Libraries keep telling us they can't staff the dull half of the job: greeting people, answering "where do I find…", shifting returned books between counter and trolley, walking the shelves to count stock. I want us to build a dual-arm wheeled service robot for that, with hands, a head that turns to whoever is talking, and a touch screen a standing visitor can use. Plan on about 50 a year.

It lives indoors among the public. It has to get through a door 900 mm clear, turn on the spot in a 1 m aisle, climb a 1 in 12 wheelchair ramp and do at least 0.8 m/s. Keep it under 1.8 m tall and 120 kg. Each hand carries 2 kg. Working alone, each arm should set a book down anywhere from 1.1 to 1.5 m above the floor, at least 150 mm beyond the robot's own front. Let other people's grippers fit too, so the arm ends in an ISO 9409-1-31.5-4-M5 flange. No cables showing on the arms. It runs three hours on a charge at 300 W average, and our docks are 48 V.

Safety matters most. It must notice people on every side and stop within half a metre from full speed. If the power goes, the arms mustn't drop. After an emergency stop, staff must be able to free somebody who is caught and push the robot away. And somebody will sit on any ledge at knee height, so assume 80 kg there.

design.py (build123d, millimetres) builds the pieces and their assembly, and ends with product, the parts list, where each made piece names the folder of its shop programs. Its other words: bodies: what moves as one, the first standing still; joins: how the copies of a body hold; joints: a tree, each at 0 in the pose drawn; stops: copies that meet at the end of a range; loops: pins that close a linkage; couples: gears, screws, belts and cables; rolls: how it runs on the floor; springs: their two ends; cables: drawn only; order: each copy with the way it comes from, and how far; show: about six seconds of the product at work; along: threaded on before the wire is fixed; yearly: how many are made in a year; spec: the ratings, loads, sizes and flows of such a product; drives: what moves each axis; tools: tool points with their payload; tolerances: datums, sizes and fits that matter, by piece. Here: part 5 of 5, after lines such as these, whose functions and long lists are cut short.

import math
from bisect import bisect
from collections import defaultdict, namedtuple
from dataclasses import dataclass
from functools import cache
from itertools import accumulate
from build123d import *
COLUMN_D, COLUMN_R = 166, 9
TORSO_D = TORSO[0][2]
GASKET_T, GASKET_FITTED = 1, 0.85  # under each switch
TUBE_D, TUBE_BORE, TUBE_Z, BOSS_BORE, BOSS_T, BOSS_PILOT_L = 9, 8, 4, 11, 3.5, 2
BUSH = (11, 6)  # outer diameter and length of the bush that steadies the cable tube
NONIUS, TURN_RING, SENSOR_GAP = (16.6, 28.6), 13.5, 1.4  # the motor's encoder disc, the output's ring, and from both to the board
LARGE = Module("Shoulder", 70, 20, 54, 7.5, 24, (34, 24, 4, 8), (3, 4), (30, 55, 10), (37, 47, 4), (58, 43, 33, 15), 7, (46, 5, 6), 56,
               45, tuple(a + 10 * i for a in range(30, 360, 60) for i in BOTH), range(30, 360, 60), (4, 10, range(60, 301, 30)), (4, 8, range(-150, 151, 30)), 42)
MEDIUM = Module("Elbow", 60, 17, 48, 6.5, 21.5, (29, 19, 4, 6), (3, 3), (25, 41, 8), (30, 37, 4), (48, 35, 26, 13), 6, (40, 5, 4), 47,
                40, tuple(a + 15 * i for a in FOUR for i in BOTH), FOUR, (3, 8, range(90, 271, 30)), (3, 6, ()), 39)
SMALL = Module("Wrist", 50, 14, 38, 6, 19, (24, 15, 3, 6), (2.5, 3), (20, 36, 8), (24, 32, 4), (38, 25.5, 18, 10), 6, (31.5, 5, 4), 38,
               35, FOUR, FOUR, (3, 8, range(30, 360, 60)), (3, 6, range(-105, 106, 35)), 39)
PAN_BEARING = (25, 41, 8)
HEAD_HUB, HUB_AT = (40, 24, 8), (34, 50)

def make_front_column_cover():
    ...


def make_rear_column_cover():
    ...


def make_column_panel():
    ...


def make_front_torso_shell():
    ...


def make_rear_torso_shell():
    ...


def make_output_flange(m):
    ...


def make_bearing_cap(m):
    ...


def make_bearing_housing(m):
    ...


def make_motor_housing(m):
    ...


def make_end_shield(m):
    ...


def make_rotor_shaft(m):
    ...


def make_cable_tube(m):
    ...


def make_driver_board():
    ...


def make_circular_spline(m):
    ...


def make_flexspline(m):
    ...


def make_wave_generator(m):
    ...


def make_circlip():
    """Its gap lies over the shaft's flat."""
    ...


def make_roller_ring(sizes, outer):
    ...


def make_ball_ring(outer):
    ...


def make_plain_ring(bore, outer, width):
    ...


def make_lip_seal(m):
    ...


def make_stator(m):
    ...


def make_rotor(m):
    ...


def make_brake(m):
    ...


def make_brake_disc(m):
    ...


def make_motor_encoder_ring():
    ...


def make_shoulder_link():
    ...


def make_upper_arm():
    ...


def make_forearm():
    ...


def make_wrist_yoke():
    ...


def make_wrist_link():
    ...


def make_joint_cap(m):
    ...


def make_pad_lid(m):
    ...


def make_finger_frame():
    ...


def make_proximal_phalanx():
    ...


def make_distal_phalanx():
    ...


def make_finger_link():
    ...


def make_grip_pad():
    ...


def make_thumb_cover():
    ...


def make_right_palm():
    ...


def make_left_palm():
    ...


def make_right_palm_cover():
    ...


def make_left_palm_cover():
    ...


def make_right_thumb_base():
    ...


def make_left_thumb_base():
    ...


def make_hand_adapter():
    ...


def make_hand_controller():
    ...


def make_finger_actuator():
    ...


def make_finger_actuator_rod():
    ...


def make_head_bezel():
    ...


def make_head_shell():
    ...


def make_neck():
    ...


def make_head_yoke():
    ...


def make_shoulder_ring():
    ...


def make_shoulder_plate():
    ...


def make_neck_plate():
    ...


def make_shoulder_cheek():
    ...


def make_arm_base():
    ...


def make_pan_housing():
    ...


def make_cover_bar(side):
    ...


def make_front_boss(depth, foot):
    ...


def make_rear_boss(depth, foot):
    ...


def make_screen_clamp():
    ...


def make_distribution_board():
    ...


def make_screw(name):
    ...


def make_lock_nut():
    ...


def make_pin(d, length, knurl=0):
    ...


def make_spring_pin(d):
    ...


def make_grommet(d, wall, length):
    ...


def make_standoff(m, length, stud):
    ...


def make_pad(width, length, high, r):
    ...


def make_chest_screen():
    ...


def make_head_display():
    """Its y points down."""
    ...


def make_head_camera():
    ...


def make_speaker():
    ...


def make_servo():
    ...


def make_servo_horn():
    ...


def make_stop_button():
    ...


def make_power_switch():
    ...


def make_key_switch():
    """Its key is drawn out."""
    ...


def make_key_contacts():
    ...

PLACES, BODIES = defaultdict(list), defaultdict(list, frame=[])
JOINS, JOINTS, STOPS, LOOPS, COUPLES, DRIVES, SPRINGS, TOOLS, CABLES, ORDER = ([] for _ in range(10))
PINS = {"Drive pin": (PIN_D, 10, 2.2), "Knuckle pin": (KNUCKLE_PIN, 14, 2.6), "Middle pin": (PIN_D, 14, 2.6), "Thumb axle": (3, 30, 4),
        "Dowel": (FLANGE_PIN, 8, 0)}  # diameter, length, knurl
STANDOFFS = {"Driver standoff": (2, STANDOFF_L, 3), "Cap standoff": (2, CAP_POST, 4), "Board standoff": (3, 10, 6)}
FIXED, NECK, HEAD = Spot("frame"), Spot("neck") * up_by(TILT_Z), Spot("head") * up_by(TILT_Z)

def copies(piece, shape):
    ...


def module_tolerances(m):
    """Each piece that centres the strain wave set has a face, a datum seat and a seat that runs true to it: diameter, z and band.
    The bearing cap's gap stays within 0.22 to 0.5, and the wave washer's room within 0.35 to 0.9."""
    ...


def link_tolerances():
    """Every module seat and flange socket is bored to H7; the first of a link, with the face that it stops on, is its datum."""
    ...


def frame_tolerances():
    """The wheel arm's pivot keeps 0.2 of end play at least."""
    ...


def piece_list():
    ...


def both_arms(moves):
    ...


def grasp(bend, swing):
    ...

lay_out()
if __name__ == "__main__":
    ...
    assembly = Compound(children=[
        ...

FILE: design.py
        *copies("Lock nut M4", make_lock_nut()),  # Lock nut M4
        *copies("Tapping screw 2.9x9.5", make_screw("TAPPING 2.9x9.5")),  # Tapping screw 2.9x9.5
        *copies("Cover bar", make_cover_bar(-1)),  # Cover bar
        *copies("Rear cover bar", make_cover_bar(1)),  # Rear cover bar
        *copies("Screw M4x10", make_screw("ISO4762 M4x10")),  # Screw M4x10
        *copies("Front column cover", make_front_column_cover()),  # Front column cover
        *copies("Front column boss", make_front_boss(COLUMN_D / 2, 17)),  # Front column boss
        *copies("Column panel", make_column_panel()),  # Column panel
        *copies("Rear column cover", make_rear_column_cover()),  # Rear column cover
        *copies("Rear column boss", make_rear_boss(COLUMN_D / 2, 22)),  # Rear column boss
        *copies("Shoulder plate", make_shoulder_plate()),  # Shoulder plate
        *copies("Board standoff", make_standoff(*STANDOFFS["Board standoff"])),  # Board standoff
        *copies("Distribution board", make_distribution_board()),  # Distribution board
        *copies("Shoulder bearing housing", make_bearing_housing(LARGE)),  # Shoulder bearing housing
        *copies("Shoulder crossed roller bearing outer ring", make_roller_ring(LARGE.roller, True)),  # Shoulder crossed roller bearing outer ring
        *copies("Shoulder crossed roller bearing inner ring", make_roller_ring(LARGE.roller, False)),  # Shoulder crossed roller bearing inner ring
        *copies("Shoulder bearing cap", make_bearing_cap(LARGE)),  # Shoulder bearing cap
        *copies("Screw M2.5x8", make_screw("ISO4762 M2.5x8")),  # Screw M2.5x8
        *copies("Shoulder lip seal", make_lip_seal(LARGE)),  # Shoulder lip seal
        *copies("Shoulder rotor shaft", make_rotor_shaft(LARGE)),  # Shoulder rotor shaft
        *copies("Shoulder motor rotor", make_rotor(LARGE)),  # Shoulder motor rotor
        *copies("Tube bush", make_plain_ring(TUBE_D + 0.06, BUSH[0] + 0.06, BUSH[1])),  # Tube bush
        *copies("Shoulder motor housing", make_motor_housing(LARGE)),  # Shoulder motor housing
        *copies("Shoulder motor stator", make_stator(LARGE)),  # Shoulder motor stator
        *copies("Rotor bearing outer ring", make_ball_ring(True)),  # Rotor bearing outer ring
        *copies("Rotor bearing inner ring", make_ball_ring(False)),  # Rotor bearing inner ring
        *copies("Shoulder wave generator", make_wave_generator(LARGE)),  # Shoulder wave generator
        *copies("Shaft circlip", make_circlip()),  # Shaft circlip
        *copies("Shoulder output flange", make_output_flange(LARGE)),  # Shoulder output flange
        *copies("Shoulder cable tube", make_cable_tube(LARGE)),  # Shoulder cable tube
        *copies("Joint grommet", make_grommet(TUBE_BORE, 0.6, 3)),  # Joint grommet
        *copies("Shoulder flexspline", make_flexspline(LARGE)),  # Shoulder flexspline
        *copies("Flexspline spring pin 3", make_spring_pin(LARGE.pins[0])),  # Flexspline spring pin 3
        *copies("Shoulder circular spline", make_circular_spline(LARGE)),  # Shoulder circular spline
        *copies("Wave washer", make_plain_ring(20, 23.6, 0.5)),  # Wave washer
        *copies("Shoulder end shield", make_end_shield(LARGE)),  # Shoulder end shield
        *copies("Shoulder brake", make_brake(LARGE)),  # Shoulder brake
        *copies("Shoulder brake disc", make_brake_disc(LARGE)),  # Shoulder brake disc
        *copies("Screw M3x45", make_screw("ISO4762 M3x45")),  # Screw M3x45
        *copies("Motor encoder ring", make_motor_encoder_ring()),  # Motor encoder ring
        *copies("Output encoder ring", make_plain_ring(TUBE_D, TURN_RING, 2.5)),  # Output encoder ring
        *copies("Driver standoff", make_standoff(*STANDOFFS["Driver standoff"])),  # Driver standoff
        *copies("Driver board", make_driver_board()),  # Driver board
        *copies("Screw M2x4", make_screw("ISO4762 M2x4")),  # Screw M2x4
        *copies("Arm base", make_arm_base()),  # Arm base
        *copies("Sunk screw M3x8", make_screw("ISO10642 M3x8")),  # Sunk screw M3x8
        *copies("Dowel", make_pin(*PINS["Dowel"])),  # Dowel
        *copies("Shoulder cheek", make_shoulder_cheek()),  # Shoulder cheek
        *copies("Screw M5x20", make_screw("ISO4762 M5x20")),  # Screw M5x20
        *copies("Neck plate", make_neck_plate()),  # Neck plate
        *copies("Neck servo", make_servo()),  # Neck servo
        *copies("Neck servo horn", make_servo_horn()),  # Neck servo horn
        *copies("Pan bearing housing", make_pan_housing()),  # Pan bearing housing
        *copies("Screw M3x10", make_screw("ISO4762 M3x10")),  # Screw M3x10
        *copies("Pan bearing outer ring", make_roller_ring(PAN_BEARING, True)),  # Pan bearing outer ring
        *copies("Pan bearing inner ring", make_roller_ring(PAN_BEARING, False)),  # Pan bearing inner ring
        *copies("Shoulder ring", make_shoulder_ring()),  # Shoulder ring
        *copies("Front torso shell", make_front_torso_shell()),  # Front torso shell
        *copies("Front torso boss", make_front_boss(TORSO_D, 24)),  # Front torso boss
        *copies("Screen clamp", make_screen_clamp()),  # Screen clamp
        *copies("Chest screen", make_chest_screen()),  # Chest screen
        *copies("Rear torso shell", make_rear_torso_shell()),  # Rear torso shell
        *copies("Rear torso boss", make_rear_boss(TORSO_D, 24)),  # Rear torso boss
        *copies("Panel gasket", make_plain_ring(22, 26, GASKET_T)),  # Panel gasket
        *copies("Emergency stop button", make_stop_button()),  # Emergency stop button
        *copies("Panel nut", make_plain_ring(22, 29, 6)),  # Panel nut
        *copies("Power switch", make_power_switch()),  # Power switch
        *copies("Push button", make_power_switch()),  # Push button
        *copies("Key switch", make_key_switch()),  # Key switch
        *copies("Key switch contacts", make_key_contacts()),  # Key switch contacts
        *copies("Neck", make_neck()),  # Neck
        *copies("Screw M2.5x5", make_screw("ISO4762 M2.5x5")),  # Screw M2.5x5
        *copies("Head yoke", make_head_yoke()),  # Head yoke
        *copies("Head shell", make_head_shell()),  # Head shell
        *copies("Speaker", make_speaker()),  # Speaker
        *copies("Head bezel", make_head_bezel()),  # Head bezel
        *copies("Head display", make_head_display()),  # Head display
        *copies("Head camera and microphones", make_head_camera()),  # Head camera and microphones
        *copies("Head hub", make_pad(*HEAD_HUB, 2)),  # Head hub
        *copies("Shoulder link", make_shoulder_link()),  # Shoulder link
        *copies("Sunk screw M3x6", make_screw("ISO10642 M3x6")),  # Sunk screw M3x6
        *copies("Sunk screw M4x8", make_screw("ISO10642 M4x8")),  # Sunk screw M4x8
        *copies("Sunk screw M4x10", make_screw("ISO10642 M4x10")),  # Sunk screw M4x10
        *copies("Set screw M3x4", make_screw("ISO4026 M3x4")),  # Set screw M3x4
        *copies("Cap standoff", make_standoff(*STANDOFFS["Cap standoff"])),  # Cap standoff
        *copies("Shoulder joint cap", make_joint_cap(LARGE)),  # Shoulder joint cap
        *copies("Upper arm", make_upper_arm()),  # Upper arm
        *copies("Screw M5x10", make_screw("ISO4762 M5x10")),  # Screw M5x10
        *copies("Shoulder pad lid", make_pad_lid(LARGE)),  # Shoulder pad lid
        *copies("Forearm", make_forearm()),  # Forearm
        *copies("Elbow bearing housing", make_bearing_housing(MEDIUM)),  # Elbow bearing housing
        *copies("Elbow crossed roller bearing outer ring", make_roller_ring(MEDIUM.roller, True)),  # Elbow crossed roller bearing outer ring
        *copies("Elbow crossed roller bearing inner ring", make_roller_ring(MEDIUM.roller, False)),  # Elbow crossed roller bearing inner ring
        *copies("Elbow bearing cap", make_bearing_cap(MEDIUM)),  # Elbow bearing cap
        *copies("Elbow lip seal", make_lip_seal(MEDIUM)),  # Elbow lip seal
        *copies("Elbow rotor shaft", make_rotor_shaft(MEDIUM)),  # Elbow rotor shaft
        *copies("Elbow motor rotor", make_rotor(MEDIUM)),  # Elbow motor rotor
        *copies("Elbow motor housing", make_motor_housing(MEDIUM)),  # Elbow motor housing
        *copies("Elbow motor stator", make_stator(MEDIUM)),  # Elbow motor stator
        *copies("Elbow wave generator", make_wave_generator(MEDIUM)),  # Elbow wave generator
        *copies("Elbow output flange", make_output_flange(MEDIUM)),  # Elbow output flange
        *copies("Elbow cable tube", make_cable_tube(MEDIUM)),  # Elbow cable tube
        *copies("Elbow flexspline", make_flexspline(MEDIUM)),  # Elbow flexspline
        *copies("Elbow circular spline", make_circular_spline(MEDIUM)),  # Elbow circular spline
        *copies("Elbow end shield", make_end_shield(MEDIUM)),  # Elbow end shield
        *copies("Elbow brake", make_brake(MEDIUM)),  # Elbow brake
        *copies("Elbow brake disc", make_brake_disc(MEDIUM)),  # Elbow brake disc
        *copies("Screw M3x40", make_screw("ISO4762 M3x40")),  # Screw M3x40
        *copies("Wrist bearing housing", make_bearing_housing(SMALL)),  # Wrist bearing housing
        *copies("Wrist crossed roller bearing outer ring", make_roller_ring(SMALL.roller, True)),  # Wrist crossed roller bearing outer ring
        *copies("Wrist crossed roller bearing inner ring", make_roller_ring(SMALL.roller, False)),  # Wrist crossed roller bearing inner ring
        *copies("Wrist bearing cap", make_bearing_cap(SMALL)),  # Wrist bearing cap
        *copies("Wrist lip seal", make_lip_seal(SMALL)),  # Wrist lip seal
        *copies("Wrist rotor shaft", make_rotor_shaft(SMALL)),  # Wrist rotor shaft
        *copies("Wrist motor rotor", make_rotor(SMALL)),  # Wrist motor rotor
        *copies("Wrist motor housing", make_motor_housing(SMALL)),  # Wrist motor housing
        *copies("Wrist motor stator", make_stator(SMALL)),  # Wrist motor stator
        *copies("Wrist wave generator", make_wave_generator(SMALL)),  # Wrist wave generator
        *copies("Wrist output flange", make_output_flange(SMALL)),  # Wrist output flange
        *copies("Wrist cable tube", make_cable_tube(SMALL)),  # Wrist cable tube
        *copies("Wrist flexspline", make_flexspline(SMALL)),  # Wrist flexspline
        *copies("Flexspline spring pin 2.5", make_spring_pin(SMALL.pins[0])),  # Flexspline spring pin 2.5
        *copies("Wrist circular spline", make_circular_spline(SMALL)),  # Wrist circular spline
        *copies("Wrist end shield", make_end_shield(SMALL)),  # Wrist end shield
        *copies("Wrist brake", make_brake(SMALL)),  # Wrist brake
        *copies("Wrist brake disc", make_brake_disc(SMALL)),  # Wrist brake disc
        *copies("Screw M3x35", make_screw("ISO4762 M3x35")),  # Screw M3x35
        *copies("Elbow pad lid", make_pad_lid(MEDIUM)),  # Elbow pad lid
        *copies("Elbow joint cap", make_joint_cap(MEDIUM)),  # Elbow joint cap
        *copies("Wrist yoke", make_wrist_yoke()),  # Wrist yoke
        *copies("Wrist link", make_wrist_link()),  # Wrist link
        *copies("Wrist pad lid", make_pad_lid(SMALL)),  # Wrist pad lid
        *copies("Wrist joint cap", make_joint_cap(SMALL)),  # Wrist joint cap
        *copies("Hand adapter", make_hand_adapter()),  # Hand adapter
        *copies("Left palm", make_left_palm()),  # Left palm
        *copies("Left thumb base", make_left_thumb_base()),  # Left thumb base
        *copies("Drive pin", make_pin(*PINS["Drive pin"])),  # Drive pin
        *copies("Finger link", make_finger_link()),  # Finger link
        *copies("Finger distal phalanx", make_distal_phalanx()),  # Finger distal phalanx
        *copies("Finger proximal phalanx", make_proximal_phalanx()),  # Finger proximal phalanx
        *copies("Knuckle pin", make_pin(*PINS["Knuckle pin"])),  # Knuckle pin
        *copies("Middle pin", make_pin(*PINS["Middle pin"])),  # Middle pin
        *copies("Finger pad", make_grip_pad()),  # Finger pad
        *copies("Finger actuator", make_finger_actuator()),  # Finger actuator
        *copies("Finger actuator rod", make_finger_actuator_rod()),  # Finger actuator rod
        *copies("Thumb cover", make_thumb_cover()),  # Thumb cover
        *copies("Tapping screw 2.2x9.5", make_screw("TAPPING 2.2x9.5")),  # Tapping screw 2.2x9.5
        *copies("Thumb axle", make_pin(*PINS["Thumb axle"])),  # Thumb axle
        *copies("Tapping screw 2.2x6.5", make_screw("TAPPING 2.2x6.5")),  # Tapping screw 2.2x6.5
        *copies("Finger frame", make_finger_frame()),  # Finger frame
        *copies("Hand controller", make_hand_controller()),  # Hand controller
        *copies("Left palm cover", make_left_palm_cover()),  # Left palm cover
        *copies("Tapping screw 2.2x16", make_screw("TAPPING 2.2x16")),  # Tapping screw 2.2x16
        *copies("Right palm", make_right_palm()),  # Right palm
        *copies("Right thumb base", make_right_thumb_base()),  # Right thumb base
        *copies("Right palm cover", make_right_palm_cover()),  # Right palm cover
    ])

product = {
    "name": "Dual-arm wheeled service robot", "yearly": 50, "pieces": piece_list(), "bodies": BODIES, "joins": JOINS, "joints": JOINTS,
    "stops": STOPS, "loops": LOOPS, "couples": COUPLES, "springs": SPRINGS, "drives": DRIVES, "tools": TOOLS,
    "rolls": {"along": [0, -1, 0], "wheels": [["left wheel", "Tyre-1"], ["right wheel", "Tyre-2"], *([f"castor {k} wheels", f"Castor wheels-{k}"] for k in range(1, 5))]},
    # 48 V battery rail, 40 A: battery (switched by the power switch; charged through contact block, charge diode and a 20 A fuse) > first fuse block >
    #   contactors (40 A), logic converter (7.5 A), control converter (3 A), reserve battery (3 A) > a break contact of the safety relay > both key switches.
    # 48 V drive rail, 40 A: two contactors in a row > brake chopper with its inrush limiter > second fuse block > wheel driver (30 A), arms (30 A), neck converter (2 A).
    #   Either contactor, as it drops, lays the rail on the discharge resistor: turning motors can't hold it up, and the arm brakes fall whatever their boards do.
    #   Wheel driver, 2 x 15 A > one cable through each axle to a hub motor with its brake and encoder.
    #   Distribution board (15 A and a 30 A plug for each arm) > 1.3 mm2 bus over the screw terminals of six driver boards > hand controller.
    #   Rated and peak current of a motor: shoulder 3.1 and 6.2 A, elbow 2 and 4.3 A, wrist 1 and 2.9 A, on 0.5 mm2 cores and a 6.5 A plug;
    #   of an arm with all six at once 11.2 and 25 A. Each driver board feeds its motor and its brake (brown cores), and carries the sensors of both encoders.
    #   Hand controller, 12 V 2 A > three cores to each of six actuators. Neck converter, 12 V 3 A > pan servo > tilt servo.
    # 24 V, limited to 4 A, and on through every stop: control converter > both arm controllers, the wheel driver's logic and encoders,
    #   and the safety relay with its scanners, drop sensors and slope sensor.
    # 19 V, 5 A: logic converter > computer > USB to depth camera, inertial unit, touch screen and head hub (camera bar, speaker); video to both displays;
    #   serial leads to sonars and neck servos; Ethernet switch > scanners, wheel driver, arm controllers > CAN in each arm's signal lead.
    # 12 V, 8 A: logic converter > third fuse block > Ethernet switch, fan and each sonar (1 A), distribution board (5 A) > each display (2 A).
    # Safety relay (yellow leads). In: both channels of the stop button, both bumpers, the safety scanners (flanks and back), the front scanner with the sonars
    #   as its second channel, the four drop sensors, the wheels' encoders, the slope sensor, the arm controllers' standstill and arms-in outputs, the contactors' mirror contacts, the reset button.
    #   Out: stop, torque off and brake to the wheel driver and stop to each arm controller, all on two channels; both contactors; its state to the computer.
    #   Protective stop (a field is entered): the motors brake wheels and arms, then the brakes close at standstill; nothing is switched off or starts anew.
    #   If a wheel does not slow down or an arm is not reported at rest in 0.3 s, the relay closes the wheel brakes and drops the contactors.
    #   Emergency stop (stop button, bumper, missing floor): the same, and the contactors drop at standstill, after 0.7 s at the latest.
    #   From 1 m/s the robot stands within 0.43 m; the field ahead is then 0.7 m. The arms move only while the fields are clear for 1.8 m round the column.
    #   It backs at 0.3 m/s at most, and takes a slope of 3 degrees or more at 0.6 m/s at most. Near a shelf, until both arms are reported drawn in,
    #   and to drive clear of a pressed bumper after a reset, the relay allows 0.1 m/s, from which it stands within 20 mm.
    # Key switches, while held and only with the contactors dropped: one lifts the wheel brakes; the other, by the side it is turned to, lifts the brakes of the left
    #   or the right arm and opens its hand by the third core of the signal lead. Each driver board then shorts its motor's windings, so that the arm sinks slowly.
    #   The reserve battery feeds both when the battery is flat or switched off. The keys come out in the middle, and staff keep them.
    "cables": CABLES, "order": ORDER,
    "show": [{"move": {"roll": 300, "head pan": 40}, "seconds": 1.2},
             {"move": {**both_arms({"shoulder swing": 45, "shoulder raise": -15, "elbow": -20, "forearm roll": 20, "wrist bend": -15, "hand roll": 70}),
                       "head pan": 0, "head tilt": 20}, "seconds": 1.4},
             {"move": grasp(3, 9), "seconds": 1},
             {"move": {**both_arms({"shoulder swing": 75, "shoulder raise": 5, "elbow": 20, "wrist bend": -35}), "head pan": -45, "head tilt": -10}, "seconds": 1.2},
             {"move": {**both_arms(dict.fromkeys(("shoulder swing", "shoulder raise", "elbow", "forearm roll", "wrist bend", "hand roll"), 0)),
                       **grasp(0, 0), "head pan": 0, "head tilt": 0, "roll": 0}, "seconds": 1.4}],
    "tolerances": {**module_tolerances(LARGE), **module_tolerances(MEDIUM), **module_tolerances(SMALL), **link_tolerances(), **frame_tolerances()},
    "spec": {"size": [None, None, 1600], "grams": 97000, "volts": 48, "watts": 300, "run_hours": 3},  # the mass is an estimate
}
